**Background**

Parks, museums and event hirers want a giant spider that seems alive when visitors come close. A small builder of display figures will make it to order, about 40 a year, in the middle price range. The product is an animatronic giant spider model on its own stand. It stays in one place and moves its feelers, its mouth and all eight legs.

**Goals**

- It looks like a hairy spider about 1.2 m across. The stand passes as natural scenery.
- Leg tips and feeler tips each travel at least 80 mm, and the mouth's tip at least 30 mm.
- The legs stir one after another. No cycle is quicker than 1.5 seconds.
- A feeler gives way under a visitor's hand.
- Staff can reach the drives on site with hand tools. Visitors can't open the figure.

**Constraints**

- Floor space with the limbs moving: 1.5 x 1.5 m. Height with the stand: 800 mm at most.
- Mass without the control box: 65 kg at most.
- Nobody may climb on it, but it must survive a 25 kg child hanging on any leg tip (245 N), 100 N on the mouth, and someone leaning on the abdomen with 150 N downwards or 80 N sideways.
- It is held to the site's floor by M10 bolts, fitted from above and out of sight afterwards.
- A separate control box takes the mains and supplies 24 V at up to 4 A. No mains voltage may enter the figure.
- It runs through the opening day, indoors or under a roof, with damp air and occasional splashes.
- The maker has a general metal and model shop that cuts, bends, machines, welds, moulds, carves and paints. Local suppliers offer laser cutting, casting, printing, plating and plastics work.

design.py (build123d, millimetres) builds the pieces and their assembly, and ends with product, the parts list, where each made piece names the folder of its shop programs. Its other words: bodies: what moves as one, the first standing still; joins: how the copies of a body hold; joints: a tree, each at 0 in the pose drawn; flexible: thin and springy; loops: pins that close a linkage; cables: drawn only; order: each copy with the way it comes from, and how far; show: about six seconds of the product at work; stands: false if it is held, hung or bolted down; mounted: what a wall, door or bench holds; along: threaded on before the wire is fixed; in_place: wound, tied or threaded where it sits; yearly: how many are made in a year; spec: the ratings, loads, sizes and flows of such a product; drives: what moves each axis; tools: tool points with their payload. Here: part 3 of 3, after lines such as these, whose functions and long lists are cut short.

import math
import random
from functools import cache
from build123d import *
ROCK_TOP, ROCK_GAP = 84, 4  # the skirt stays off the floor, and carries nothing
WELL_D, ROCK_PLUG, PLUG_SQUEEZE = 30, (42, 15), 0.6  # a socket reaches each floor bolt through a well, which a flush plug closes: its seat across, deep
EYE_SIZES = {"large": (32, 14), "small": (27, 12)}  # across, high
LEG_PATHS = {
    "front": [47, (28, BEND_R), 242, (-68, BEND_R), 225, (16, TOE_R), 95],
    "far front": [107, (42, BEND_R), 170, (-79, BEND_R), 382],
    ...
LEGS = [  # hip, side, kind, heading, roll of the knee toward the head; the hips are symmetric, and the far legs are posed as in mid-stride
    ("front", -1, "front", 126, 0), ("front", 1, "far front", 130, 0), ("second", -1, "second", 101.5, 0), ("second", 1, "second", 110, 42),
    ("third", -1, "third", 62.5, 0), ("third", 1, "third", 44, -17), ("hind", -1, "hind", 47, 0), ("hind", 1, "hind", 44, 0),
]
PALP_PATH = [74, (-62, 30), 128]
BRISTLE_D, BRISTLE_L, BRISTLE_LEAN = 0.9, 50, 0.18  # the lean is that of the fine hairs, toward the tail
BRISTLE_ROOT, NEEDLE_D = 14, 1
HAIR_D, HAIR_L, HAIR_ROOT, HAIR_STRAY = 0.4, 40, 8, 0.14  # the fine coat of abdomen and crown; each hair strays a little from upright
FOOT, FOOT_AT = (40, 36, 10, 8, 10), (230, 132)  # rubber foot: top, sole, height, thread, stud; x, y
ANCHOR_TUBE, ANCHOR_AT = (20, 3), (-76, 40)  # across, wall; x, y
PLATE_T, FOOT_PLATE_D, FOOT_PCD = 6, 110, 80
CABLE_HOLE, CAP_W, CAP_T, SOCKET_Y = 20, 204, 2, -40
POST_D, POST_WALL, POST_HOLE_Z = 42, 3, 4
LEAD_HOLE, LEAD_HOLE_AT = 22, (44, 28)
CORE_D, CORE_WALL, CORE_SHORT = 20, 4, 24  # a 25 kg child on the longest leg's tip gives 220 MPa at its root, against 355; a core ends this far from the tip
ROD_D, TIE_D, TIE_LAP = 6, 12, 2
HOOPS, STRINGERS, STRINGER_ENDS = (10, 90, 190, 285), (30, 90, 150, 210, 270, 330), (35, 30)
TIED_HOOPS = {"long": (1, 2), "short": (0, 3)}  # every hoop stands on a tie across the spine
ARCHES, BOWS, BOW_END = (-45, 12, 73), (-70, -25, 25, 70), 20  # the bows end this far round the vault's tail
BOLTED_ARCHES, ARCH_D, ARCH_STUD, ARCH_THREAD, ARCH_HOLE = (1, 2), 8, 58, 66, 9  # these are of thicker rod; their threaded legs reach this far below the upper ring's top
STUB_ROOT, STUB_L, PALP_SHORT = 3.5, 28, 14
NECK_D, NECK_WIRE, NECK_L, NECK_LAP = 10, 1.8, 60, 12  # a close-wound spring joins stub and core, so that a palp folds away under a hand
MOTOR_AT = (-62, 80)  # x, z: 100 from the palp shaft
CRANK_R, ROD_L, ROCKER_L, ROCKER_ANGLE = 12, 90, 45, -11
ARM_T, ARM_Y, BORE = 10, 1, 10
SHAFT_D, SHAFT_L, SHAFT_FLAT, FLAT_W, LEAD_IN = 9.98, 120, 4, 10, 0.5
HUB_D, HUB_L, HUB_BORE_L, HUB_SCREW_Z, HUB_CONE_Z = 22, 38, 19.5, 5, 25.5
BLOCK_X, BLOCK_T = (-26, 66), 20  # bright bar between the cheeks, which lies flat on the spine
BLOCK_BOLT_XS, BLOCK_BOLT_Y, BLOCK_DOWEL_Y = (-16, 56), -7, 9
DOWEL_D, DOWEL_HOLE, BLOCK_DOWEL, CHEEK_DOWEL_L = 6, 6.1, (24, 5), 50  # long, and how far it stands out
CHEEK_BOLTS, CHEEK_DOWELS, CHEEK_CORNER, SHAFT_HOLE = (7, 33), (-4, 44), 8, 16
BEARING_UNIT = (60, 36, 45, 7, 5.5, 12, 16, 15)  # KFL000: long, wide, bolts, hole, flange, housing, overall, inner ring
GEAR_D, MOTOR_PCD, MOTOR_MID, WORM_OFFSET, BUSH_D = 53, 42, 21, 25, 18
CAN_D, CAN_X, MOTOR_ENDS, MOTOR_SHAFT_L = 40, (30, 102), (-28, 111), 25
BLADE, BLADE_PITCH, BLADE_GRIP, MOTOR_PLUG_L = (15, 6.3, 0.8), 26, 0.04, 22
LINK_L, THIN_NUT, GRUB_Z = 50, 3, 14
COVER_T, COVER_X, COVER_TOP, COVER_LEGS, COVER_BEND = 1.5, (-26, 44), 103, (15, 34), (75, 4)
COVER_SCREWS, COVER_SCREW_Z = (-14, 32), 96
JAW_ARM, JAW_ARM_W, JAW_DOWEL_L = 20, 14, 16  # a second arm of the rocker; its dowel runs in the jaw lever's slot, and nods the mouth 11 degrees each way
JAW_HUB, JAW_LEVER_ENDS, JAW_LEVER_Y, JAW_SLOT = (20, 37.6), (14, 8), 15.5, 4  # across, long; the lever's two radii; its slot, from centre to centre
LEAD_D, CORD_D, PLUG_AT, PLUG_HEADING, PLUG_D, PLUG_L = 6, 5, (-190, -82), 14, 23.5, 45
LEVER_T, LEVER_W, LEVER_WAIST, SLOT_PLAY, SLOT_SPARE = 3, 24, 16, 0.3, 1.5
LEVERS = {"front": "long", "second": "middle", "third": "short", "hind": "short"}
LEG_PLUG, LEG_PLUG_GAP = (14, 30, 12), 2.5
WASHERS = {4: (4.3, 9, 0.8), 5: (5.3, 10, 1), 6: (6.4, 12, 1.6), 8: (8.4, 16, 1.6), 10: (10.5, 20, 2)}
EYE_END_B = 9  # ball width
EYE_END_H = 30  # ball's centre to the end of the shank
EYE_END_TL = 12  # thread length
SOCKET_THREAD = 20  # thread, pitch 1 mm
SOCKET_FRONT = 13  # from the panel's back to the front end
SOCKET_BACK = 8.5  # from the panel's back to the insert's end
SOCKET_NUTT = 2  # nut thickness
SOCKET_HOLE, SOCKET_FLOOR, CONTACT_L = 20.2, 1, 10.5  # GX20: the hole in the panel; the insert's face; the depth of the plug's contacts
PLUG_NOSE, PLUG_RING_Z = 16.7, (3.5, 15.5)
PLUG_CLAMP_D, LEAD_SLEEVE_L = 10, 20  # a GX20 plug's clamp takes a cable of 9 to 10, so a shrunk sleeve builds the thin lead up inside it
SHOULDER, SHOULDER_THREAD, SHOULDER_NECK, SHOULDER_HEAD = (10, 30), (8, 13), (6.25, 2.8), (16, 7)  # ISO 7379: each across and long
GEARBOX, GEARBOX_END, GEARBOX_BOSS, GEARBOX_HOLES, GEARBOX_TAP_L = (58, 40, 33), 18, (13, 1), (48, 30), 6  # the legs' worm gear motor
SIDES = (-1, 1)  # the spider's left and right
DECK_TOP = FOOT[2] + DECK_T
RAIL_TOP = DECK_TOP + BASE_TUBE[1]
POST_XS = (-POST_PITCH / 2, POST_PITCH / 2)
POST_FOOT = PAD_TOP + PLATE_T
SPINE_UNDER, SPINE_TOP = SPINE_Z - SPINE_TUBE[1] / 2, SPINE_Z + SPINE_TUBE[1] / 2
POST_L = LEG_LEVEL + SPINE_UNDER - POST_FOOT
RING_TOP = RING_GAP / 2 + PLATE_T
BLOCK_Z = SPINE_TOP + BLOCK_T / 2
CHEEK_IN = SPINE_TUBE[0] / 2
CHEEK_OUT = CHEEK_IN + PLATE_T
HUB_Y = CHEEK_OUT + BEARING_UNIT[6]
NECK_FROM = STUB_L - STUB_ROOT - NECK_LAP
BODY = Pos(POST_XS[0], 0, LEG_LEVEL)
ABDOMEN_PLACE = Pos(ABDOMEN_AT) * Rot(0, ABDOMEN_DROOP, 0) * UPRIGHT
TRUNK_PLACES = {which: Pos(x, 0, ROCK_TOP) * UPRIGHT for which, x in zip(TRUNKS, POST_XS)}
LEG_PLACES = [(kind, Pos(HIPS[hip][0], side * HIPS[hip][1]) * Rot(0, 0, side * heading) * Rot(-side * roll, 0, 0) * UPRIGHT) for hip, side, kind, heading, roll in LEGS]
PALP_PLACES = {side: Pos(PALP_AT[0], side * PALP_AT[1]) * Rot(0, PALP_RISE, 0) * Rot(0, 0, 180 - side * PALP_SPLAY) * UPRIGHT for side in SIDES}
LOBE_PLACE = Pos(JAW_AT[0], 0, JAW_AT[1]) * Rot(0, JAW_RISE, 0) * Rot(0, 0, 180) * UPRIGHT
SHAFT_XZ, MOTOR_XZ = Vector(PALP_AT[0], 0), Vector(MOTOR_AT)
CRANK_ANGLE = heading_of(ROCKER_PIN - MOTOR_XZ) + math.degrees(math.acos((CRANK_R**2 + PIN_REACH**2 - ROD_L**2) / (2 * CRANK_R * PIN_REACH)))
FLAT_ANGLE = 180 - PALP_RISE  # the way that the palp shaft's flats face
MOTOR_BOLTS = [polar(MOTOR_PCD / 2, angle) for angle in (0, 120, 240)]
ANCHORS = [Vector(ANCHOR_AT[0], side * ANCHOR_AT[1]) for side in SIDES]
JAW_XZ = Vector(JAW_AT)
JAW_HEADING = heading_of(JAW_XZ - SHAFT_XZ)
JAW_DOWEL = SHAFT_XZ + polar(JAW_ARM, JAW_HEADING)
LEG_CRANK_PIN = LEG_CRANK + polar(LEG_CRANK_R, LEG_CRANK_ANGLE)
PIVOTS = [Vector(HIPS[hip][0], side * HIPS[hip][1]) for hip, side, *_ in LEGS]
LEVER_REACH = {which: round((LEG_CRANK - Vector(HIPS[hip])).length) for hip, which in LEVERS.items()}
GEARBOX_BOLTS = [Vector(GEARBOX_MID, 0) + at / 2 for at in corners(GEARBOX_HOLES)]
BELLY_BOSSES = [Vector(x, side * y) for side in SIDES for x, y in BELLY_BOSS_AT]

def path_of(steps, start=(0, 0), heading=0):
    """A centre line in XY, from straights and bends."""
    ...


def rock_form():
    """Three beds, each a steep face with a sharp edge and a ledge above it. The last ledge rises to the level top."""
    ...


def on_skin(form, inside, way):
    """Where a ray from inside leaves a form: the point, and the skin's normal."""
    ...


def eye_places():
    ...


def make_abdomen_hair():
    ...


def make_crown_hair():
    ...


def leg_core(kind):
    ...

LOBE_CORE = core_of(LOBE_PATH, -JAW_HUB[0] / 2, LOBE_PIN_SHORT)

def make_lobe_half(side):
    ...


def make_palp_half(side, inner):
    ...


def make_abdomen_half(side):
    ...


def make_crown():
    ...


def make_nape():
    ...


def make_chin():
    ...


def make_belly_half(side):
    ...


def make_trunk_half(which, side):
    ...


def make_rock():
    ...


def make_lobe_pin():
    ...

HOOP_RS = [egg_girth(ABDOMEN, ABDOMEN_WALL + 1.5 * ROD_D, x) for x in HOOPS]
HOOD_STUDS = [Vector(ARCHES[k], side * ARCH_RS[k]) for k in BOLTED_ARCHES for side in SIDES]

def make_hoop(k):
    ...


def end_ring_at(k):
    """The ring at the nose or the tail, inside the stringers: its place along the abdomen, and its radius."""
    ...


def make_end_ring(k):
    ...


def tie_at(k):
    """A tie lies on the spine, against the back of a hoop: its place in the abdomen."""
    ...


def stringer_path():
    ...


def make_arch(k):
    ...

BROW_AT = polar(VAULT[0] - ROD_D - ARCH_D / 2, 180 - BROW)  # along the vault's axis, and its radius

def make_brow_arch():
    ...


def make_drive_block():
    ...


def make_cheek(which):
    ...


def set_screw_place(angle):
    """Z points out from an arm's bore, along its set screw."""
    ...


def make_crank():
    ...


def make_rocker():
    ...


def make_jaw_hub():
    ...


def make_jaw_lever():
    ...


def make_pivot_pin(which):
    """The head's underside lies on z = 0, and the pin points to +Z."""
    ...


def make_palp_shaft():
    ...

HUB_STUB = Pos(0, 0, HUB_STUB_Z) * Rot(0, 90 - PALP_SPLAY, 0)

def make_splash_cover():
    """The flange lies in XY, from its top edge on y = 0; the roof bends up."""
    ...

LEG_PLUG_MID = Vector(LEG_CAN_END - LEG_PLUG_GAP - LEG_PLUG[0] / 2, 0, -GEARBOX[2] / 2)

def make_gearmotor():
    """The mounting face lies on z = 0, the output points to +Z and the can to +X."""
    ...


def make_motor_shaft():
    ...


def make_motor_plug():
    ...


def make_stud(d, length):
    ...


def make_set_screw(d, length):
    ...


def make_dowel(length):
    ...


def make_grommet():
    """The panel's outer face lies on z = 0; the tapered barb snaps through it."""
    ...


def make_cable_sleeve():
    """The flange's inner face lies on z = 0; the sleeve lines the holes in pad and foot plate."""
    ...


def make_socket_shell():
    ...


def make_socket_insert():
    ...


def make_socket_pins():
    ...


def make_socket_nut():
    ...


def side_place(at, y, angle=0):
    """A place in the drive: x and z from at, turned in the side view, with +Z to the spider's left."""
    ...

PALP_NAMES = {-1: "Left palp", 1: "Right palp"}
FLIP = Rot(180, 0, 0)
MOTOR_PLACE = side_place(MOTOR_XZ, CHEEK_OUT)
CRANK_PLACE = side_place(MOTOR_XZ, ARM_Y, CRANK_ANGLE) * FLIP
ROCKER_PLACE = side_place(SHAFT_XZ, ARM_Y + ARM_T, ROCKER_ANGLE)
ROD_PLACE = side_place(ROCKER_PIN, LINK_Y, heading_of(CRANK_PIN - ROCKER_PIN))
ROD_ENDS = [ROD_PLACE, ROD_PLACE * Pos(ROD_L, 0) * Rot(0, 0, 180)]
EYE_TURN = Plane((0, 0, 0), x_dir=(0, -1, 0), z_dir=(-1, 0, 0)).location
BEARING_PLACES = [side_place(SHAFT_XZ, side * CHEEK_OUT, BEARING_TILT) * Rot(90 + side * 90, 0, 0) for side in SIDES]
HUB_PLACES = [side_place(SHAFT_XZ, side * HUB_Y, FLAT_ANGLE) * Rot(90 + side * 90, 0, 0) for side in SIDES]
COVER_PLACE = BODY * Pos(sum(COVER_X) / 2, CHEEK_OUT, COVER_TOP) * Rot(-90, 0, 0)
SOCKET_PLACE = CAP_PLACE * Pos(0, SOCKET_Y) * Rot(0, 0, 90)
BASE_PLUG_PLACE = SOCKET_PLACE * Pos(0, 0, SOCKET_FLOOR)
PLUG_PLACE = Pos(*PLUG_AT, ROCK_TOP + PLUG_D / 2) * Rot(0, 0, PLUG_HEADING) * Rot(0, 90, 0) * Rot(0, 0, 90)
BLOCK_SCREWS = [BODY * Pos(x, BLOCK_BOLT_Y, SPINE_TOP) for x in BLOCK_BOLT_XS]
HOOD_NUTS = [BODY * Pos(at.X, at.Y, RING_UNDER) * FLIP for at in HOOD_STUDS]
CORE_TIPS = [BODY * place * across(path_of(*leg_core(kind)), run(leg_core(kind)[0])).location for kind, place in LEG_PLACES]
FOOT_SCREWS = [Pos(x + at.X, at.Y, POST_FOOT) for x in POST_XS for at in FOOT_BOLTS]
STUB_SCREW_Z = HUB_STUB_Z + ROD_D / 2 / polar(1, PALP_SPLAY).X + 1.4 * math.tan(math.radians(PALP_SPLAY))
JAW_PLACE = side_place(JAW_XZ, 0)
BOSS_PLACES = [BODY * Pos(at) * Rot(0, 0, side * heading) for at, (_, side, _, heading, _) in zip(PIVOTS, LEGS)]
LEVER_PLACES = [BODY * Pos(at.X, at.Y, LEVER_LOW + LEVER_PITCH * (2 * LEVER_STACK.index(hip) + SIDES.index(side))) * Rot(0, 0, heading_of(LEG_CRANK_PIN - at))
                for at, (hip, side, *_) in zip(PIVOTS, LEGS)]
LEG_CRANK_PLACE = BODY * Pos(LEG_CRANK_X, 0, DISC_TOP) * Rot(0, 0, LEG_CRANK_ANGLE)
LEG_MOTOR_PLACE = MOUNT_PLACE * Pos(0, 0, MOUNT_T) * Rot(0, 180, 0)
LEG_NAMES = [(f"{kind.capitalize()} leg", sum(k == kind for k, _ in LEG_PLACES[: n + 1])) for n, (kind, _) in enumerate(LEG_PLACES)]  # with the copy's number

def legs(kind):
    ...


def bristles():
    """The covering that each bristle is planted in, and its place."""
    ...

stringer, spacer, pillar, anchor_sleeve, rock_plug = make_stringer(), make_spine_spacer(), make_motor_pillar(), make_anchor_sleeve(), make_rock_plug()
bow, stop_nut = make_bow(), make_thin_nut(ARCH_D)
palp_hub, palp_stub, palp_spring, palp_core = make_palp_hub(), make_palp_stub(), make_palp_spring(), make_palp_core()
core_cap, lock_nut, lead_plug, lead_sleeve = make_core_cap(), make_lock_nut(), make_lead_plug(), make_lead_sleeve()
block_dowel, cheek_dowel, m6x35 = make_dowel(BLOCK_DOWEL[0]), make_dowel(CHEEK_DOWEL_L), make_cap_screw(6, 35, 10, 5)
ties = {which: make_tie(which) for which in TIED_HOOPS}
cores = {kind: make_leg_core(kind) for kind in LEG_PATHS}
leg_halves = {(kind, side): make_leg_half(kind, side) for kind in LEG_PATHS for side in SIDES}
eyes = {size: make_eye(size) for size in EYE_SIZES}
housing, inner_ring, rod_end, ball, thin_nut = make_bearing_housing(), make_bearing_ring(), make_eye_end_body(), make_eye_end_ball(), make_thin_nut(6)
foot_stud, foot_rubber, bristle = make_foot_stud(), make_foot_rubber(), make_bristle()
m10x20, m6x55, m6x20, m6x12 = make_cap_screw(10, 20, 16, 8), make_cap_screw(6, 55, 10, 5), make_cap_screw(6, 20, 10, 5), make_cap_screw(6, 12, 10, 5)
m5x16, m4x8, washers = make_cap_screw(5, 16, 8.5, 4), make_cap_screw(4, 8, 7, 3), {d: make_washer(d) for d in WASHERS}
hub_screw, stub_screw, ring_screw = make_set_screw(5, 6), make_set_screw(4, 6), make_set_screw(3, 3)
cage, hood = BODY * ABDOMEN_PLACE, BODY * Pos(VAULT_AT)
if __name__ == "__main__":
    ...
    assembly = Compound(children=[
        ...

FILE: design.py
        *[place * cores["hind"] for place in legs("hind")],  # Hind leg core
        *[place * core_cap for place in CORE_TIPS],  # Core cap
        cage * Pos(HOOPS[0], 0) * Rot(0, 90, 0) * make_hoop(0),  # Hoop A-1
        cage * Pos(HOOPS[1], 0) * Rot(0, 90, 0) * make_hoop(1),  # Hoop B-1
        cage * Pos(HOOPS[2], 0) * Rot(0, 90, 0) * make_hoop(2),  # Hoop C-1
        cage * Pos(HOOPS[3], 0) * Rot(0, 90, 0) * make_hoop(3),  # Hoop D-1
        cage * Pos(end_ring_at(0)[0], 0) * Rot(0, 90, 0) * make_end_ring(0),  # Nose ring-1
        cage * Pos(end_ring_at(1)[0], 0) * Rot(0, 90, 0) * make_end_ring(1),  # Tail ring-1
        *[cage * Pos(tie_at(k)) * ties["long"] for k in TIED_HOOPS["long"]],  # Long tie
        *[cage * Pos(tie_at(k)) * ties["short"] for k in TIED_HOOPS["short"]],  # Short tie
        *[cage * Rot(angle, 0, 0) * stringer for angle in STRINGERS],  # Stringer
        BODY * Pos(ARCHES[0], 0, RING_TOP) * Plane.YZ.location * make_arch(0),  # Arch A-1
        BODY * Pos(ARCHES[1], 0, RING_TOP) * Plane.YZ.location * make_arch(1),  # Arch B-1
        BODY * Pos(ARCHES[2], 0, RING_TOP) * Plane.YZ.location * make_arch(2),  # Arch C-1
        hood * Pos(BROW_AT.X, 0) * Plane.YZ.location * make_brow_arch(),  # Brow arch-1
        *[hood * Rot(90 + angle, 0, 0) * bow for angle in BOWS],  # Bow
        *[BODY * Pos(at.X, at.Y, RING_TOP) * stop_nut for at in HOOD_STUDS],  # Stop nut
        *[place * washers[ARCH_D] for place in HOOD_NUTS],  # Hood washer
        *[place * Pos(0, 0, WASHERS[ARCH_D][2]) * lock_nut for place in HOOD_NUTS],  # Hood nut
        BODY * Pos(0, 0, BLOCK_Z) * make_drive_block(),  # Drive block-1
        *[BODY * Pos(x, BLOCK_DOWEL_Y, SPINE_TOP - BLOCK_DOWEL[1]) * block_dowel for x in BLOCK_BOLT_XS],  # Block dowel
        *[place * Pos(0, 0, BLOCK_T) * washers[6] for place in BLOCK_SCREWS],  # Block washer
        *[place * Pos(0, 0, BLOCK_T + WASHERS[6][2]) * m6x35 for place in BLOCK_SCREWS],  # Block screw
        *[side_place(Vector(x, BLOCK_Z), CHEEK_DOWEL_L / 2) * cheek_dowel for x in CHEEK_DOWELS],  # Cheek dowel
        side_place(Vector(), -CHEEK_IN) * make_cheek("near"),  # Bearing cheek-1
        side_place(Vector(), CHEEK_OUT) * make_cheek("far"),  # Motor cheek-1
        *[side_place(Vector(x, BLOCK_Z), -CHEEK_OUT) * washers[6] for x in CHEEK_BOLTS],  # Cheek washer
        *[side_place(Vector(x, BLOCK_Z), -CHEEK_OUT - WASHERS[6][2]) * m6x55 for x in CHEEK_BOLTS],  # Cheek screw
        MOTOR_PLACE * make_gearmotor(),  # Gearmotor-1
        MOTOR_PLACE * Rot(0, 0, CRANK_ANGLE) * make_motor_shaft(),  # Motor shaft-1
        MOTOR_PLACE * make_motor_plug(),  # Motor plug-1
        *[side_place(MOTOR_XZ + at, CHEEK_IN) * washers[5] for at in MOTOR_BOLTS],  # Motor washer
        *[side_place(MOTOR_XZ + at, CHEEK_IN - WASHERS[5][2]) * m5x16 for at in MOTOR_BOLTS],  # Motor screw
        COVER_PLACE * make_splash_cover(),  # Splash cover-1
        *[side_place(Vector(x, COVER_SCREW_Z), CHEEK_OUT + COVER_T) * FLIP * washers[4] for x in COVER_SCREWS],  # Cover washer
        *[side_place(Vector(x, COVER_SCREW_Z), CHEEK_OUT + COVER_T + WASHERS[4][2]) * FLIP * m4x8 for x in COVER_SCREWS],  # Cover screw
        CRANK_PLACE * make_crank(),  # Crank-1
        CRANK_PLACE * set_screw_place(180) * Pos(0, 0, SHAFT_FLAT + 16) * make_set_screw(5, 16),  # Crank screw-1
        ROCKER_PLACE * make_rocker(),  # Rocker-1
        ROCKER_PLACE * set_screw_place(FLAT_ANGLE - ROCKER_ANGLE) * Pos(0, 0, SHAFT_FLAT + 8) * make_set_screw(5, 8),  # Rocker screw-1
        side_place(JAW_DOWEL, ARM_Y + JAW_DOWEL_L) * make_dowel(JAW_DOWEL_L),  # Jaw dowel-1
        side_place(JAW_XZ, CHEEK_OUT) * make_pivot_pin("jaw"),  # Jaw pin-1
        JAW_PLACE * make_jaw_hub(),  # Jaw hub-1
        side_place(JAW_XZ, JAW_LEVER_Y, JAW_HEADING + 180) * make_jaw_lever(),  # Jaw lever-1
        *[place * EYE_TURN * rod_end for place in ROD_ENDS],  # Rod end
        *[place * EYE_TURN * ball for place in ROD_ENDS],  # Rod end ball
        ROD_PLACE * Pos((ROD_L + LINK_L) / 2, 0) * Rot(0, 90, 0) * make_stud(6, LINK_L),  # Link rod-1
        *[place * Pos(EYE_END_H, 0) * Rot(0, 90, 0) * Rot(0, 0, 90) * thin_nut for place in ROD_ENDS],  # Jam nut
        *[place * Pos(0, 0, -EYE_END_B / 2 - THIN_NUT) * thin_nut for place in ROD_ENDS],  # Pin nut
        *[place * Pos(0, 0, EYE_END_B / 2) * m6x20 for place in ROD_ENDS],  # Pin screw
        *[place * housing for place in BEARING_PLACES],  # Bearing housing
        *[place * inner_ring for place in BEARING_PLACES],  # Bearing ring
        *[place * Pos(SHAFT_D / 2 + 3, 0, GRUB_Z) * Rot(0, 90, 0) * ring_screw for place in BEARING_PLACES],  # Ring screw
        *[place * Pos(end * BEARING_UNIT[2] / 2, 0, BEARING_UNIT[4]) * m6x12 for place in BEARING_PLACES for end in SIDES],  # Bearing screw
        side_place(SHAFT_XZ, 0, FLAT_ANGLE) * make_palp_shaft(),  # Palp shaft-1
        *[place * palp_hub for place in HUB_PLACES],  # Palp hub
        *[place * Pos(SHAFT_FLAT + 6, 0, HUB_SCREW_Z) * Rot(0, 90, 0) * hub_screw for place in HUB_PLACES],  # Hub screw
        *[place * Pos(0, 0, STUB_SCREW_Z + 6) * stub_screw for place in HUB_PLACES],  # Stub screw
        *[place * HUB_STUB * Pos(0, 0, STUB_L / 2 - STUB_ROOT) * palp_stub for place in HUB_PLACES],  # Palp stub
        *[place * HUB_STUB * Pos(0, 0, NECK_FROM) * palp_spring for place in HUB_PLACES],  # Palp spring
        *[BODY * place * palp_core for place in PALP_PLACES.values()],  # Palp core
        SOCKET_PLACE * make_socket_shell(),  # Socket shell-1
        SOCKET_PLACE * make_socket_insert(),  # Socket insert-1
        SOCKET_PLACE * make_socket_pins(),  # Socket pins-1
        SOCKET_PLACE * make_socket_nut(),  # Socket nut-1
        BODY * Pos(POST_D / 2 - 0.5, 0, POST_HOLE_Z) * Rot(0, 90, 0) * make_grommet(),  # Grommet-1
        Pos(POST_XS[0], 0, RAIL_TOP) * make_cable_sleeve(),  # Cable sleeve-1
        *[place * lead_plug for place in (PLUG_PLACE, BASE_PLUG_PLACE)],  # Lead plug
        *[place * Pos(0, 0, PLUG_L) * lead_sleeve for place in (PLUG_PLACE, BASE_PLUG_PLACE)],  # Lead sleeve
        Location() * make_rock(),  # Rock-1
        *[Pos(at.X, at.Y, ROCK_TOP - ROCK_PLUG[1]) * rock_plug for at in ANCHORS],  # Rock plug
        TRUNK_PLACES["front"] * make_trunk_half("front", 1),  # Front trunk left-1
        TRUNK_PLACES["front"] * make_trunk_half("front", -1),  # Front trunk right-1
        TRUNK_PLACES["rear"] * make_trunk_half("rear", 1),  # Rear trunk left-1
        TRUNK_PLACES["rear"] * make_trunk_half("rear", -1),  # Rear trunk right-1
        cage * make_abdomen_half(1),  # Abdomen left-1
        cage * make_abdomen_half(-1),  # Abdomen right-1
        BODY * make_crown(),  # Crown-1
        BODY * make_chin(),  # Chin-1
        BODY * make_nape(),  # Nape-1
        BODY * make_belly_half(-1),  # Belly left-1
        BODY * make_belly_half(1),  # Belly right-1
        legs("front")[0] * leg_halves["front", 1],  # Front leg A-1
        legs("front")[0] * leg_halves["front", -1],  # Front leg B-1
        legs("far front")[0] * leg_halves["far front", 1],  # Far front leg A-1
        legs("far front")[0] * leg_halves["far front", -1],  # Far front leg B-1
        *[place * leg_halves["second", 1] for place in legs("second")],  # Second leg A
        *[place * leg_halves["second", -1] for place in legs("second")],  # Second leg B
        *[place * leg_halves["third", 1] for place in legs("third")],  # Third leg A
        *[place * leg_halves["third", -1] for place in legs("third")],  # Third leg B
        *[place * leg_halves["hind", 1] for place in legs("hind")],  # Hind leg A
        *[place * leg_halves["hind", -1] for place in legs("hind")],  # Hind leg B
        BODY * PALP_PLACES[-1] * make_palp_half(1, True),  # Left palp inner-1
        BODY * PALP_PLACES[-1] * make_palp_half(-1, False),  # Left palp outer-1
        BODY * PALP_PLACES[1] * make_palp_half(-1, True),  # Right palp inner-1
        BODY * PALP_PLACES[1] * make_palp_half(1, False),  # Right palp outer-1
        BODY * LOBE_PLACE * make_lobe_pin(),  # Lobe pin-1
        BODY * LOBE_PLACE * make_lobe_half(1),  # Mouth lobe A-1
        BODY * LOBE_PLACE * make_lobe_half(-1),  # Mouth lobe B-1
        *[BODY * place * eyes[size] for size, place in eye_places() if size == "large"],  # Large eye
        *[BODY * place * eyes[size] for size, place in eye_places() if size == "small"],  # Small eye
        *[place * bristle for _, place in bristles()],  # Bristle
        BODY * make_abdomen_hair(),  # Abdomen hair-1
        BODY * make_crown_hair(),  # Crown hair-1
    ])


# ================================================================ Product
BLACK, BLUE_BLACK, BARK, STONE = "#16191d paint", "#141f26 paint", "#5a3a14 paint", "#5c5043 paint"
UP, DOWN, FRONT, BACK, LEFT, RIGHT = [0, 0, 1], [0, 0, -1], [-1, 0, 0], [1, 0, 0], [0, -1, 0], [0, 1, 0]
CAGE_RINGS = ["Nose ring-1", *(f"Hoop {hoop}-1" for hoop in "ABCD"), "Tail ring-1"]
SIDE_NAMES = {-1: "left", 1: "right"}
MOTOR = "worm gear motor 24 V 2 A, 1 N m, 70 rpm, 62:1, shaft 10 mm"
LEG_MOTOR = "worm gear motor 24 V 30 rpm, 1.8 N m, 58 x 40, shaft 8 mm"
BEARING = "oval flanged bearing unit KFL000, sealed, shaft 10, with grub screws"
ROD_END = "female rod end M6, right-hand, bore 6, 6.8 kN"
SOCKET = "GX aviation connector, 20 mm panel socket, 4 pins, 250 V, 10 A"
RUBBER_FOOT = "rubber foot with stud 40 x 10, M8 x 10, 75 kg"
BUSH_STRIP = "mild steel strip with sintered bronze and PTFE lining"
LEG_BODIES = [f"{SIDE_NAMES[side]} {hip} leg" for hip, side, *_ in LEGS]
LEVER_COPIES = [f"{LEVERS[hip].title()} lever-{sum(LEVERS[other] == LEVERS[hip] for other, *_ in LEGS[: n + 1])}" for n, (hip, *_) in enumerate(LEGS)]
JAW_BUSHES = ["Pivot bush-1", "Pivot bush-2"]


def made(material, finish, *names, **more):
    return {name: {"folder": name.lower().replace(" ", "_"), "material": material, "finish": finish, **more} for name in names}


def thread(male, d, pitch, start, end):
    return {"male": male, "d": d, "pitch": pitch, "from": list(start), "to": list(end)}


def copies(name, count):
    return [f"{name}-{k + 1}" for k in range(count)]


def spot(place, *at):
    return list((place * Pos(*at)).position) if at else list(place.position)


def way_of(place, *way):
    return list((place * Pos(*way)).position - place.position)


def put(names, way, travel):
    return {"put": [names] if isinstance(names, str) else names, "from": way, "travel": travel}


def route(names, *moves):
    return {"put": [names] if isinstance(names, str) else names, "path": [list(move) for move in moves]}


def over_rock(x, y):
    return list(on_skin(rock_form(), (x, y, ROCK_GAP + 1), (0, 0, 1))[0] + Vector(0, 0, LEAD_D / 2 + 0.5))


def cable(points, d=LEAD_D):
    return {"d": d, "finish": "black rubber", "through": [["frame", point, list(Vector(way).normalized())] for point, way in points]}


def outer_lead():
    """From the plug that lies on the rock, round behind it, to the plug in the base's socket."""
    floor, inside = LEAD_D / 2, PLUG_L - 10
    return cable([
        (spot(PLUG_PLACE, 0, 0, inside), way_of(PLUG_PLACE, 0, 0, 1)), (spot(PLUG_PLACE, 0, 0, PLUG_L + 6), way_of(PLUG_PLACE, 0, 0, 1)),
        (over_rock(-80, -28), [1, 1.1, 0]), (over_rock(-25, 55), [1, 1.2, 0]), (over_rock(25, 100), [1, 0.5, 0.1]), (over_rock(80, 128), [1, 0.6, -0.15]),
        ([150, 184, 56], [1, 0.6, -0.6]), ([250, 205, floor], [1, -0.1, 0]), ([400, 122, floor], [1, -0.55, 0]), ([487, 40, floor], [0, -1, 0]),
        ([445, -50, 10], [-1, -0.4, 0.3]), (spot(BASE_PLUG_PLACE, 0, 0, PLUG_L + 6), FRONT), (spot(BASE_PLUG_PLACE, 0, 0, inside), FRONT)])


def harness(side, *onward):
    """A twin cord from the socket along the deck between the anchor sleeves, straight up the front post, and out through the upper leg ring to a motor."""
    low, x, y = DECK_TOP + CORD_D / 2 + 1, POST_XS[0], side * (CORD_D / 2 + 0.2)
    return cable([
        (spot(SOCKET_PLACE * Pos(0, 0, -SOCKET_BACK), y, 0, 0), FRONT), (spot(SOCKET_PLACE * Pos(0, 0, -40), y, 0, 0), FRONT), ([200, y - 28, low], [-1, 0.15, 0]),
        ([ANCHOR_AT[0], y, low], FRONT), ([x + 26, y, low], FRONT), ([x, y, RAIL_TOP], UP), ([x, y, POST_FOOT + 10], UP),
        (spot(BODY, -8, y, POST_HOLE_Z - 80), UP), (spot(BODY, -8, y, POST_HOLE_Z - 22), UP), (spot(BODY, 14, y, POST_HOLE_Z), BACK), (spot(BODY, 23, y, POST_HOLE_Z + 1), [1, side * 0.15, 0.15]),
        (spot(BODY, LEAD_HOLE_AT[0], side * LEAD_HOLE_AT[1], RING_TOP - PLATE_T / 2), [0.35, side * 0.7, 0.65]), *onward], CORD_D)


def palp_cord():
    motor = (CHEEK_OUT + MOTOR_MID, MOTOR_AT[1] - WORM_OFFSET)
    return harness(1, (spot(BODY, 78, 66, 29), [1, 0.15, 0]), (spot(BODY, 96, 58, 42), [0, -0.7, 1]), (spot(BODY, 76, *motor), FRONT),
                   (spot(MOTOR_PLACE, CAN_X[1] + MOTOR_PLUG_L - 6, -WORM_OFFSET, -MOTOR_MID), FRONT))


def leg_cord():
    return harness(-1, (spot(BODY, 76, -48, 38), [1, 0, 0.3]), (spot(BODY, 110, -37, 48), [1, 0.4, 0.35]), (spot(BODY, 145, -24, 60), [1, 0.2, 0.25]),
                   (spot(BODY, 175, -10, 63), [1, 0.7, 0.1]), (spot(LEG_MOTOR_PLACE, LEG_PLUG_MID + (0, 0, LEG_PLUG[2] / 2)), UP), (spot(LEG_MOTOR_PLACE, LEG_PLUG_MID + (0, 0, 1)), UP))


def leg_parts(n):
    """Of a leg: its boss, core, lever, cap, two bushes and two halves."""
    name, k = LEG_NAMES[n]
    return f"Hip boss-{n + 1}", f"{name} core-{k}", LEVER_COPIES[n], f"Core cap-{n + 1}", f"Hip bush-{2 * n + 1}", f"Hip bush-{2 * n + 2}", f"{name} A-{k}", f"{name} B-{k}"


def leg_joins():
    for n in range(len(LEGS)):
        boss, core, lever, cap, lower, upper, *halves = leg_parts(n)
        yield from ([core, boss, "weld"], [lever, boss, "weld"], [cap, core, "press"], [lower, boss, "press"], [upper, boss, "press"], [f"Hip pin-{n + 1}", "Leg ring-1", "press"])
        yield from ([*halves, "glue"], *([core, half, "glue"] for half in halves))


def palp_steps():
    """Each palp is built on its hub and skinned on the bench. It goes on once the body's skin has cured, past the front hip, with one set screw."""
    for k, side in enumerate(SIDES, 1):
        name, along = PALP_NAMES[side], way_of(PALP_PLACES[side], 1, 0, 0)
        yield {"group": name, "steps": [
            {"put": [f"Palp hub-{k}"]}, put(f"Palp stub-{k}", along, 20), put(f"Stub screw-{k}", [0, side, 0], 12), put(f"Palp spring-{k}", along, 20),
            put(f"Palp core-{k}", along, 20), put(f"{name} inner-1", [0, -side, 0], 45), put(f"{name} outer-1", way_of(PALP_PLACES[side], 0, 0, side), 18),
            *bristle_steps(name)]}
        yield from (route(f"@{name}", (0, side * (SHAFT_L / 2 - HUB_Y + 1), 0), (-40, side * 20, 40)), put(f"Hub screw-{k}", way_of(HUB_PLACES[k - 1], 1, 0, 0), 12))


def leg_steps():
    """Each leg is welded in a jig, bushed, covered and skinned on the bench. It slides in between the rings along its lever, the hind legs first."""
    for n in reversed(range(len(LEGS))):
        boss, core, lever, cap, lower, upper, *halves = leg_parts(n)
        place, along = LEG_PLACES[n][1], way_of(LEVER_PLACES[n], 1, 0, 0)
        yield {"group": LEG_BODIES[n], "steps": [
            {"put": [boss]}, put(core, way_of(place, 1, 0, 0), 10), put(lever, along, 10), put(lower, DOWN, 10), put(upper, UP, 10), put(cap, way_of(CORE_TIPS[n], 0, 0, 1), 15),
            *(put(half, way_of(place, 0, 0, side), 12) for half, side in zip(halves, (1, -1))), *bristle_steps(*halves)]}
        yield from (put(f"@{LEG_BODIES[n]}", way_of(LEVER_PLACES[n], -1, 0, 0), LEVER_REACH[LEVERS[LEGS[n][0]]] + 60), put(f"Hip pin-{n + 1}", DOWN, 50))


def bristles_on(*hosts):
    return {f"Bristle-{k + 1}": place for k, (host, place) in enumerate(bristles()) if host.startswith(hosts)}


def bristle_steps(*hosts):
    return [put(name, way_of(place, 0, 0, 1), 2 * BRISTLE_ROOT) for name, place in bristles_on(*hosts).items()]


product = {
    "name": "Animatronic giant spider",
    "yearly": 40,  # built to order
    "pieces": {
        **made("mild steel S235", "black paint", "Rail", "Rail cap", "Deck", "Anchor sleeve", "Pad", "Foot plate", "Post", "Spine", "Spine spacer", "Strut",
               "Hoop A", "Hoop B", "Hoop C", "Hoop D", "Nose ring", "Tail ring", "Long tie", "Short tie", "Stringer",
               "Arch A", "Arch B", "Arch C", "Brow arch", "Bow", "Lobe pin", "Jaw hub", "Jaw lever", "Ring spacer", "Crank housing", "Motor pillar", "Belly boss"),
        **made("structural steel S355", "black paint", "Leg ring", "Hip boss", "Long lever", "Middle lever", "Short lever", *(f"{name} core" for name, _ in LEG_NAMES)),
        **made("mild steel S235", "zinc steel", "Drive block", "Crank", "Rocker", "Palp stub", "Palp core", "Motor plate", "Belly washer"),
        **made("mild steel S235", "black zinc steel", "Bearing cheek", "Motor cheek"),  # passivated black, as they stand behind the mouth
        **made("free-cutting steel 11SMnPb30", "zinc steel", "Palp hub", "Leg crank"),
        **made("stainless steel 303", "stainless steel", "Palp shaft", "Hip pin", "Jaw pin"),
        **made("ABS", "light grey plastic", "Splash cover"),
        **made("acrylic", "#0c0c10 plastic", "Large eye", "Small eye"),
        **made("foam", STONE, "Rock", "Rock plug"),
        **made("foam", BARK, "Front trunk left", "Front trunk right", "Rear trunk left", "Rear trunk right"),
        **made("foam", BLUE_BLACK, "Abdomen left", "Abdomen right"),
        **made("foam", BLACK, "Crown", "Chin", "Nape", "Belly left", "Belly right", *(f"{name} {half}" for name, _ in LEG_NAMES for half in "AB"),
               "Left palp inner", "Left palp outer", "Right palp inner", "Right palp outer", "Mouth lobe A", "Mouth lobe B"),
        "Leg gearbox": {"bought": LEG_MOTOR, "material": "zinc alloy", "finish": "zinc alloy", "grams": 230,
                        "threads": [thread(False, 4, 0.7, at, at - Vector(0, 0, GEARBOX_TAP_L)) for at in GEARBOX_BOLTS]},
        "Leg motor": {"bought": LEG_MOTOR, "material": "nickel steel", "finish": "nickel", "grams": 160},
        "Leg motor tags": {"bought": LEG_MOTOR, "material": "brass", "finish": "brass", "grams": 0.22},
        "Leg motor shaft": {"bought": LEG_MOTOR, "material": "steel", "finish": "steel", "grams": 18.7},
        "Leg motor plug": {"bought": "keyed plug for two 2.8 mm blade terminals, 6 A", "material": "PA6", "finish": "white plastic", "grams": 5},
        "Hip bush": {"bought": "flanged composite bush 16 x 18 x 12, flange 24", "material": BUSH_STRIP, "finish": "tin-plated steel", "grams": 6.29},
        "Pivot bush": {"bought": "flanged composite bush 10 x 12 x 9, flange 18", "material": BUSH_STRIP, "finish": "tin-plated steel", "grams": 3.39},
        "Crank bush": {"bought": "flanged composite bush 16 x 18 x 12, flange 24", "material": BUSH_STRIP, "finish": "tin-plated steel", "grams": 6.29},
        "Crank pin": {"bought": "shoulder screw 10 x 30, M8, ISO 7379, 12.9", "material": "alloy steel 12.9", "finish": "blackened steel", "grams": 32.7,
                      "threads": [thread(True, SHOULDER_THREAD[0], 1.25, (0, 0, -SHOULDER_NECK[1]), (0, 0, -SHOULDER_THREAD[1]))]},
        "Gearmotor": {"bought": MOTOR, "material": "zinc alloy", "finish": "zinc steel", "grams": 680, "threads": [thread(False, 5, 0.8, at, at - Vector(0, 0, 10)) for at in MOTOR_BOLTS]},
        "Motor shaft": {"bought": MOTOR, "material": "steel", "finish": "steel", "grams": 30},
        "Motor plug": {"bought": "keyed plug for two 6.3 mm blade terminals, 15 A", "material": "PA6", "finish": "white plastic", "grams": 12},
        "Lead plug": {"bought": "GX aviation plug GX20-4 with cable clamp, 4 contacts, 10 mm cable, 250 V, 10 A", "material": "zinc alloy", "finish": "nickel", "grams": 41,
                      "threads": [thread(False, SOCKET_THREAD, 1, (0, 0, PLUG_RING_Z[0]), (0, 0, SOCKET_FRONT - SOCKET_FLOOR))]},
        "Lead sleeve": {"bought": f"heavy-wall heat-shrink sleeve 13/4 x {LEAD_SLEEVE_L}, adhesive-lined", "material": "polyolefin", "finish": "black plastic", "grams": 1},
        "Socket shell": {"bought": SOCKET, "material": "zinc alloy, nickel plated", "finish": "nickel", "grams": 14.9, "threads": [thread(True, SOCKET_THREAD, 1, (0, 0, 0), (0, 0, SOCKET_FRONT))]},
        "Socket insert": {"bought": SOCKET, "material": "phenolic", "finish": "black plastic", "grams": 2.4},
        "Socket pins": {"bought": SOCKET, "material": "brass, silver plated", "finish": "brass", "grams": 1.98},
        "Socket nut": {"bought": SOCKET, "material": "brass, nickel plated", "finish": "nickel", "grams": 2.4, "threads": [thread(False, SOCKET_THREAD, 1, (0, 0, CAP_T), (0, 0, CAP_T + SOCKET_NUTT))]},
        "Core cap": {"bought": f"domed ribbed end plug for tube dia. {CORE_D} x {CORE_WALL}", "material": "polyethylene", "finish": "black plastic", "grams": 2.9},
        "Bristle": {"bought": f"nylon brush filament {BRISTLE_D} x {BRISTLE_L}", "material": "PA6", "finish": "#d9d5bd plastic", "grams": 0.03, "flexible": True},
        **{f"{part} hair": {"bought": f"nylon brush filament {HAIR_D} x {HAIR_L}, {bundle}", "material": "PA6", "finish": "#b9bcae plastic", "grams": grams, "flexible": True}
           for part, bundle, grams in (("Abdomen", "bundle of about 1600", 9.3), ("Crown", "bundle of about 400", 2.3))},
        "Grommet": {"bought": "quick-fit tapered rubber grommet, hole 16, bore 12, panel 3", "material": "rubber", "finish": "black rubber", "grams": 1},
        "Cable sleeve": {"bought": "flanged rubber cable bush, hole 20, bore 12, length 18", "material": "rubber", "finish": "black rubber", "grams": 6},
        "Bearing housing": {"bought": BEARING, "material": "zinc alloy", "finish": "zinc steel", "grams": 48},
        "Bearing ring": {"bought": BEARING, "material": "bearing steel 100Cr6", "finish": "bright steel", "grams": 12, "threads": [thread(False, 3, 0.5, (BEARING_UNIT[7] / 2, 0, GRUB_Z), (BORE / 2, 0, GRUB_Z))]},
        "Rod end": {"bought": ROD_END, "material": "zinc steel", "finish": "zinc steel", "grams": 19.6, "threads": [thread(False, 6, 1, (0, 0, -EYE_END_H), (0, 0, EYE_END_TL - EYE_END_H))]},
        "Rod end ball": {"bought": ROD_END, "material": "bearing steel", "finish": "chrome", "grams": 5.4},
        "Palp spring": {"bought": f"close-wound spring {NECK_D} x {NECK_WIRE} x {NECK_L}, stainless, 40 N initial tension, no hooks", "material": "stainless spring steel 301", "finish": "stainless steel", "grams": 17},
        "Foot stud": {"bought": RUBBER_FOOT, "material": "zinc steel", "finish": "zinc steel", "grams": 22, "threads": [thread(True, FOOT[3], 1.25, (0, 0, 0), (0, 0, FOOT[4]))]},
        "Foot rubber": {"bought": RUBBER_FOOT, "material": "rubber", "finish": "black rubber", "grams": 11},
        # every screw and nut of the drives, the belly's screws and the hood's stop nuts go in with medium thread locker
        **{name: {"bought": size} for name, size in {
            "Foot screw": "ISO4762 M10x20", "Foot washer": "ISO7089 M10", "Cheek screw": "ISO4762 M6x55", "Cheek washer": "ISO7089 M6", "Motor screw": "ISO4762 M5x16",
            "Cover screw": "ISO4762 M4x8", "Cover washer": "ISO7089 M4", "Bearing screw": "ISO4762 M6x12", "Pin screw": "ISO4762 M6x20", "Pin nut": "ISO4035 M6",
            "Jam nut": "ISO4035 M6", "Link rod": f"ROD M6x{LINK_L}", "Crank screw": "ISO4026 M5x16", "Rocker screw": "ISO4026 M5x8", "Hub screw": "ISO4026 M5x6",
            "Stub screw": "ISO4026 M4x6", "Ring screw": "ISO4026 M3x3", "Motor washer": "ISO7089 M5",
            "Block screw": "ISO4762 M6x35", "Block washer": "ISO7089 M6", "Block dowel": f"ISO2338 {DOWEL_D}x{BLOCK_DOWEL[0]}", "Cheek dowel": f"ISO2338 {DOWEL_D}x{CHEEK_DOWEL_L}",
            "Jaw dowel": f"ISO2338 {DOWEL_D}x{JAW_DOWEL_L}", "Stem screw": "ISO4026 M4x5", "Gearbox screw": "ISO4762 M4x8", "Pillar screw": "ISO4762 M6x12",
            "Belly screw": "ISO4762 M6x12", "Stop nut": "ISO4035 M8", "Hood washer": "ISO7089 M8", "Hood nut": "ISO7040 M8"}.items()},
    },

    "bodies": {
        "frame": ["Deck-1"],
        "crank": ["Motor shaft-1", "Crank-1", "Crank screw-1", "Pin screw-2", "Pin nut-2", "Rod end ball-2"],
        "rod": ["Link rod-1", *copies("Rod end", 2), *copies("Jam nut", 2)],
        "palps": ["Palp shaft-1", "Rocker-1", "Rocker screw-1", "Jaw dowel-1", "Pin screw-1", "Pin nut-1", "Rod end ball-1",
                  *(copy for name in ("Bearing ring", "Ring screw", "Palp hub", "Hub screw", "Stub screw", "Palp stub", "Palp spring", "Palp core") for copy in copies(name, 2)),
                  *(f"{name} {half}-1" for name in PALP_NAMES.values() for half in ("inner", "outer")), *bristles_on(*PALP_NAMES.values())],
        "mouth": ["Jaw hub-1", "Jaw lever-1", *JAW_BUSHES, "Lobe pin-1", "Mouth lobe A-1", "Mouth lobe B-1"],
        "leg crank": ["Leg motor shaft-1", "Leg crank-1", "Stem screw-1", "Crank pin-1"],
        **{body: [*leg_parts(n), *bristles_on(*leg_parts(n))] for n, body in enumerate(LEG_BODIES)},
    },
    "joins": [  # the welds are MIG fillets, and tacks where rods cross; the sponge takes contact adhesive
        *([sleeve, "Deck-1", "weld"] for sleeve in copies("Anchor sleeve", 2)),  # their tops level with the rails'
        *([rail, other, "weld"] for rail in copies("Rail", 2) for other in ("Deck-1", *copies("Pad", 2), "Rail cap-1")),
        *([f"Post-{k}", other, "weld"] for k in (1, 2) for other in (f"Foot plate-{k}", "Spine-1")),
        *([plug, "Spine-1", "weld"] for plug in (*copies("Spine spacer", 2), "Crank housing-1")),  # ground flush
        *([other, "Spine-1", "weld"] for other in ("Strut-1", *copies("Motor pillar", 2))),
        *([ring, other, "weld"] for ring in copies("Leg ring", 2) for other in ("Post-1", "Strut-1", *copies("Ring spacer", len(HOOD_STUDS)))),
        *([boss, "Leg ring-1", "weld"] for boss in copies("Belly boss", len(BELLY_BOSSES))),
        *([hoop, stringer, "weld"] for hoop in CAGE_RINGS for stringer in copies("Stringer", len(STRINGERS))),
        *([f"{which.title()} tie-{n}", other, "weld"] for which, hoops in TIED_HOOPS.items() for n, k in enumerate(hoops, 1) for other in (f"Hoop {'ABCD'[k]}-1", "Spine-1")),
        # the hood is the crown, bonded to its own cage. It guards the drives, and lifts off only when its four lock nuts are undone from below;
        # a bead of the skin's silicone closes its seam, and is slit for service
        *([arch, bow, "weld"] for arch in ("Brow arch-1", "Arch A-1", "Arch B-1", "Arch C-1") for bow in copies("Bow", len(BOWS))),
        *([bow, "Crown-1", "glue"] for bow in copies("Bow", len(BOWS))),
        *leg_joins(),
        *([bush, "Crank housing-1", "press"] for bush in copies("Crank bush", 2)),
        *([other, "Jaw hub-1", "weld"] for other in ("Jaw lever-1", "Lobe pin-1")), *([bush, "Jaw hub-1", "press"] for bush in JAW_BUSHES),
        ["Jaw pin-1", "Motor cheek-1", "press"], ["Jaw dowel-1", "Rocker-1", "press"],
        *([dowel, "Drive block-1", "press"] for dowel in (*copies("Block dowel", 2), *copies("Cheek dowel", 2))),
        # sprung receptacles grip the motors' blades, and come off by hand
        ["Motor plug-1", "Gearmotor-1", "press"], ["Leg motor plug-1", "Leg motor tags-1", "press"],
        ["Socket insert-1", "Socket shell-1", "crimp"],  # as sold
        *([f"Lead sleeve-{k}", f"Lead plug-{k}", "clamp"] for k in (1, 2)),  # by the plug's own cable clamp
        ["Grommet-1", "Post-1", "snap"], ["Cable sleeve-1", "Pad-1", "press"],
        *(["Rock-1", other, "glue"] for other in ("Deck-1", *copies("Rail", 2), *copies("Pad", 2))),
        *([plug, "Rock-1", "press"] for plug in copies("Rock plug", 2)),  # prised out with a blade
        *([f"{which} trunk {side}-1", "Rock-1", "glue"] for which in ("Front", "Rear") for side in ("left", "right")),
        *([f"Rear trunk {side}-1", "Post-2", "glue"] for side in ("left", "right")),
        *([f"{name} left-1", f"{name} right-1", "glue"] for name in ("Front trunk", "Rear trunk", "Abdomen", "Belly")),
        *([f"Abdomen {side}-1", other, "glue"] for side in ("left", "right") for other in ("Spine-1", "Post-2", "Nape-1", f"Rear trunk {side}-1", "Abdomen hair-1")),
        # four screws hold the belly. Its seams and the front trunk's are closed by beads of silicone alone, which are slit for service;
        # only the chin is bonded, to the belly's left half
        *([f"Belly {side}-1", other, "glue"] for side in ("left", "right") for other in ("Nape-1", "Chin-1", f"Front trunk {side}-1")),
        *([f"Palp spring-{k}", f"Palp {rod}-{k}", "glue"] for k in (1, 2) for rod in ("stub", "core")),  # epoxy
        *([f"{name} {half}-1", f"Palp core-{k + 1}", "glue"] for k, name in enumerate(PALP_NAMES.values()) for half in ("inner", "outer")),
        *([f"{name} inner-1", other, "glue"] for k, name in enumerate(PALP_NAMES.values()) for other in (f"{name} outer-1", f"Palp hub-{k + 1}")),
        *([f"Mouth lobe {half}-1", "Lobe pin-1", "glue"] for half in "AB"), ["Mouth lobe A-1", "Mouth lobe B-1", "glue"],
        ["Crown hair-1", "Crown-1", "glue"],
        *([f"Bristle-{k + 1}", host, "glue"] for k, (host, _) in enumerate(bristles())),
        *([eye, "Crown-1", "glue"] for eye in (*copies("Large eye", 4), *copies("Small eye", 2))),
    ],
    "joints": [
        {"name": "crank", "type": "hinge", "on": "frame", "moves": "crank", "at": spot(MOTOR_PLACE), "axis": RIGHT},
        {"name": "rod", "type": "hinge", "on": "crank", "moves": "rod", "at": spot(ROD_ENDS[1]), "axis": RIGHT},
        {"name": "palps", "type": "hinge", "on": "frame", "moves": "palps", "at": spot(side_place(SHAFT_XZ, 0)), "axis": RIGHT},  # the linkage swings it 15.5 degrees each way
        {"name": "mouth", "type": "hinge", "on": "frame", "moves": "mouth", "at": spot(JAW_PLACE), "axis": RIGHT},  # it sinks as the palps rise
        {"name": "leg crank", "type": "hinge", "on": "frame", "moves": "leg crank", "at": spot(LEG_CRANK_PLACE), "axis": UP},
        # the front legs swing 4.5 degrees each way, the second 6 and the others 7, which moves their tips through 100 to 150 mm
        *({"name": body, "type": "hinge", "on": "frame", "moves": body, "at": spot(place), "axis": UP} for body, place in zip(LEG_BODIES, BOSS_PLACES)),
    ],
    "loops": [
        {"between": ["rod", "palps"], "at": spot(ROD_ENDS[0]), "axis": RIGHT},
        {"between": ["mouth", "palps"], "type": "slot", "at": spot(side_place(JAW_DOWEL, JAW_LEVER_Y - LEVER_T / 2)), "axis": RIGHT,
         "along": way_of(side_place(JAW_XZ, 0, JAW_HEADING), 1, 0, 0)},
        *({"between": [body, "leg crank"], "type": "slot", "at": spot(place, (LEG_CRANK_PIN - at).length, 0, LEVER_T / 2), "axis": UP, "along": way_of(place, 1, 0, 0)}
          for body, place, at in zip(LEG_BODIES, LEVER_PLACES, PIVOTS)),
    ],
    "drives": [
        {"joint": "crank", "by": ["Gearmotor-1", "Motor shaft-1"], "rated": 1, "peak": 8.5, "speed": 420},  # the motor's own; the box runs it at 30 rpm and 1 N m at most
        {"joint": "leg crank", "by": ["Leg gearbox-1", "Leg motor shaft-1"], "rated": 1.8, "peak": 3.6, "speed": 180},  # the peak is at the box's limit of twice the rated current
    ],
    "tools": [{"on": f"{PALP_NAMES[side]} outer-1", "at": spot(BODY * PALP_PLACES[side], path_of(PALP_PATH) @ 1), "payload_kg": 0} for side in SIDES],
    # Supply: one rail, 24 V 4 A, from the control box, which stands apart on 110 or 220 V and is left out. The box holds the fuse, the timer, two speed
    # controllers and the stop button, whose relay cuts this rail. The first controller (limit 2 A) feeds the gearmotor of palps and mouth (2 A, 9.5 A stalled)
    # on pins 1 and 2; the second (limit 1.2 A) feeds the legs' motor (0.6 A, 2.5 A stalled) on pins 3 and 4. The outer lead (4 x 0.75 mm2) unplugs at the base's
    # 10 A socket. Two cords (2 x 0.75 mm2) come ready made on that socket: their crimped receptacles pass sleeve and grommet, and then latch into the motors' plugs.
    # The worms hold the limbs when they are off. The figure has no brake, encoder, sensor or fan, and at 24 V no earth.
    "cables": [outer_lead(), palp_cord(), leg_cord()],
    "order": [
        {"group": "base", "steps": [
            {"put": ["Deck-1"]}, put(copies("Anchor sleeve", 2), UP, 25), put(copies("Rail", 2), UP, 20), put(copies("Pad", 2), UP, 20), put("Rail cap-1", BACK, 20),
            *(put([f"Foot stud-{k}", f"Foot rubber-{k}"], DOWN, 15) for k in (1, 2, 3, 4)), put("Cable sleeve-1", DOWN, 70),
            route(["Socket shell-1", "Socket insert-1", "Socket pins-1"], (-20, 0, 0), (0, 0, -50)), put("Socket nut-1", BACK, 25)]},
        {"group": "cage", "steps": [
            {"put": CAGE_RINGS},
            *(put(f"Stringer-{k + 1}", way_of(ABDOMEN_PLACE * Rot(angle, 0, 0), 0, 1, 0), 40) for k, angle in enumerate(STRINGERS)),
            put(copies("Long tie", 2), LEFT, 260), put(copies("Short tie", 2), LEFT, 220)]},
        {"group": "spine", "steps": [  # strut and front post are welded on in a jig, before the upper ring shuts the torch out
            {"put": ["Spine-1"]}, put([*copies("Spine spacer", 2), "Crank housing-1"], UP, 35), put(copies("Motor pillar", 2), UP, 35), put(["Strut-1", "Post-1"], DOWN, 20)]},
        {"group": "rings", "steps": [{"put": ["Leg ring-1"]}, put(copies("Belly boss", len(BELLY_BOSSES)), DOWN, 20), put(copies("Ring spacer", len(HOOD_STUDS)), UP, 10), put("Leg ring-2", UP, 10)]},
        {"group": "skeleton", "steps": [
            {"put": ["@spine"]}, put("@rings", DOWN, POST_L), put("Foot plate-1", DOWN, 20),
            put("@cage", BACK, 480), put("Post-2", DOWN, 120), put("Foot plate-2", DOWN, 20),
            put("Crank bush-1", DOWN, 70), put("Crank bush-2", UP, 15), put("Leg crank-1", DOWN, 95)]},  # once it is painted
        {"group": "leg drive", "steps": [
            {"put": ["Leg gearbox-1", "Leg motor-1", "Leg motor tags-1", "Leg motor shaft-1"]}, put("Motor plate-1", DOWN, 20), put(copies("Gearbox screw", 4), DOWN, 12),
            put("Leg motor plug-1", BACK, 10)]},
        {"group": "mouth", "steps": [
            {"put": ["Jaw hub-1"]}, put("Jaw lever-1", RIGHT, 10), put("Lobe pin-1", way_of(LOBE_PLACE, 1, 0, 0), 10), *(put(bush, way, 10) for bush, way in zip(JAW_BUSHES, (RIGHT, LEFT))),
            *(put(f"Mouth lobe {half}-1", way_of(LOBE_PLACE, 0, 0, side), 10) for half, side in (("A", 1), ("B", -1)))]},
        {"group": "rocker", "steps": [{"put": ["Rocker-1"]}, put("Jaw dowel-1", RIGHT, 12)]},
        {"group": "block", "steps": [{"put": ["Drive block-1"]}, put(copies("Block dowel", 2), DOWN, 25), put(copies("Cheek dowel", 2), LEFT, 50)]},
        {"group": "bearing side", "steps": [
            {"put": ["Bearing cheek-1"]}, put(["Bearing housing-1", "Bearing ring-1"], LEFT, 15), put(["Bearing screw-1", "Bearing screw-2"], LEFT, 20)]},
        {"group": "link", "steps": [
            {"put": ["Link rod-1"]}, *(step for k, place in enumerate(ROD_ENDS) for step in (
                put(f"Jam nut-{k + 1}", way_of(place, -1, 0, 0), 20), put([f"Rod end-{k + 1}", f"Rod end ball-{k + 1}"], way_of(place, -1, 0, 0), 15)))]},
        {"group": "drive", "steps": [
            {"put": ["Motor cheek-1"]}, put("@block", LEFT, 15), put(["Gearmotor-1", "Motor shaft-1"], RIGHT, 35), put(copies("Motor washer", 3), LEFT, 8), put(copies("Motor screw", 3), LEFT, 20),
            put("Crank-1", LEFT, 20), put("Crank screw-1", way_of(CRANK_PLACE, -1, 0, 0), 25), put("Splash cover-1", RIGHT, 50), put(copies("Cover washer", 2), RIGHT, 8), put(copies("Cover screw", 2), RIGHT, 12),
            put(["Bearing housing-2", "Bearing ring-2"], RIGHT, 15), put(["Bearing screw-3", "Bearing screw-4"], RIGHT, 20),
            put("Jaw pin-1", RIGHT, 55), put("@mouth", LEFT, 50), put("Palp shaft-1", LEFT, 60), put("@rocker", LEFT, 80), put("Rocker screw-1", way_of(HUB_PLACES[0], 1, 0, 0), 15),
            put(copies("Pin nut", 2), LEFT, 8), put("@link", LEFT, 20), put(copies("Pin screw", 2), LEFT, 25), put("@bearing side", LEFT, 50),
            put(copies("Cheek washer", 2), LEFT, 8), put(copies("Cheek screw", 2), LEFT, 60),
            put(copies("Ring screw", 2), way_of(BEARING_PLACES[0], 1, 0, 0), 6)]},  # once the cheeks are tight, so that the bearings carry no end load
        {"group": "hood", "steps": [
            {"put": ["Brow arch-1", *(f"Arch {arch}-1" for arch in "ABC")]}, put(copies("Bow", len(BOWS)), UP, 40),
            put(copies("Stop nut", len(HOOD_STUDS)), DOWN, 65), put("Crown-1", UP, 160),
            *(put(f"{size.title()} eye-{k + 1}", way_of(place, 0, 0, 1), 16) for size in EYE_SIZES for k, place in enumerate(p for s, p in eye_places() if s == size)),
            {"put": ["Crown hair-1"], "in_place": "threaded"}]},
        {"put": ["@base"]}, put("Rock-1", UP, 90), put(copies("Rock plug", 2), UP, 20), put("@skeleton", UP, 40),
        *(route([f"{name}-{k + 1}" for k, place in enumerate(FOOT_SCREWS) if side * place.position.Y > 0], (0, 0, 50), (0, side * 400, 0))
          for name in ("Foot washer", "Foot screw") for side in SIDES),
        put("Grommet-1", BACK, 10), put("@leg drive", UP, 160), put(copies("Pillar screw", 2), UP, 50), put("Stem screw-1", LEFT, 30),
        put("@drive", UP, 120), put(copies("Block washer", 2), UP, 8), put(copies("Block screw", 2), UP, 40), route("Motor plug-1", (17, 0, 0), (0, 0, 80)),
        put("Nape-1", UP, 260), put("Abdomen left-1", LEFT, 180), put("Abdomen right-1", RIGHT, 180),
        *leg_steps(), route("Crank pin-1", (0, 0, -60), (0, -400, 0)),
        route("Belly left-1", (0, 0, -60), (0, -160, 0)), route("Belly right-1", (0, 0, -60), (0, 160, 0)),
        put(copies("Belly washer", len(BELLY_BOSSES)), DOWN, 30), put(copies("Belly screw", len(BELLY_BOSSES)), DOWN, 40), route("Chin-1", (-18, 0, 0), (0, 0, -90)),
        *(put(f"{which} trunk {side}-1", way, 70) for which in ("Front", "Rear") for side, way in (("left", LEFT), ("right", RIGHT))),
        *palp_steps(), put("@hood", UP, 160), put(copies("Hood washer", len(HOOD_STUDS)), DOWN, 70), put(copies("Hood nut", len(HOOD_STUDS)), DOWN, 70),
        {"put": ["Abdomen hair-1"], "in_place": "threaded"},  # with a needle, through the skin
        *({"group": f"lead end {k}", "steps": [{"put": [f"Lead plug-{k}"]}, put(f"Lead sleeve-{k}", way_of(place, 0, 0, 1), 25)]}
          for k, place in enumerate((PLUG_PLACE, BASE_PLUG_PLACE), 1)),
        put("@lead end 1", UP, 20), put("@lead end 2", BACK, 50),
    ],
    "stands": False, "mounted": copies("Anchor sleeve", 2),  # by the site's two floor bolts
    "show": [{"move": {"crank": 1080, "leg crank": 1080}, "seconds": 6, "steady": True}],
    "spec": {
        "grams": 56000, "volts": 24, "watts": 62,
        "loads": [  # a 25 kg child on a leg's tip; a hand on the mouth; someone who leans on the abdomen's middle, shoulder or rump
            *({"on": f"{kind.capitalize()} leg core-1", "newtons": 245, "way": DOWN, "at": spot(legs(kind)[0], path_of(*leg_core(kind)) @ 1)} for kind in LEG_PATHS),
            *({"on": "Lobe pin-1", "newtons": 100, "way": way, "at": spot(BODY * LOBE_PLACE, path_of(*LOBE_CORE) @ 1)} for way in (DOWN, RIGHT)),
            *({"on": f"Stringer-{k + 1}", "newtons": newtons, "way": way, "at": spot(BODY * ABDOMEN_PLACE * Rot(STRINGERS[k], 0, 0), *at)}
              for k, newtons, way in ((0, 150, DOWN), (1, 80, RIGHT)) for at in ((HOOPS[1], HOOP_RS[1] + ROD_D), *(path_of(*stringer_path()) @ end for end in (0, 1))))],
    },
}
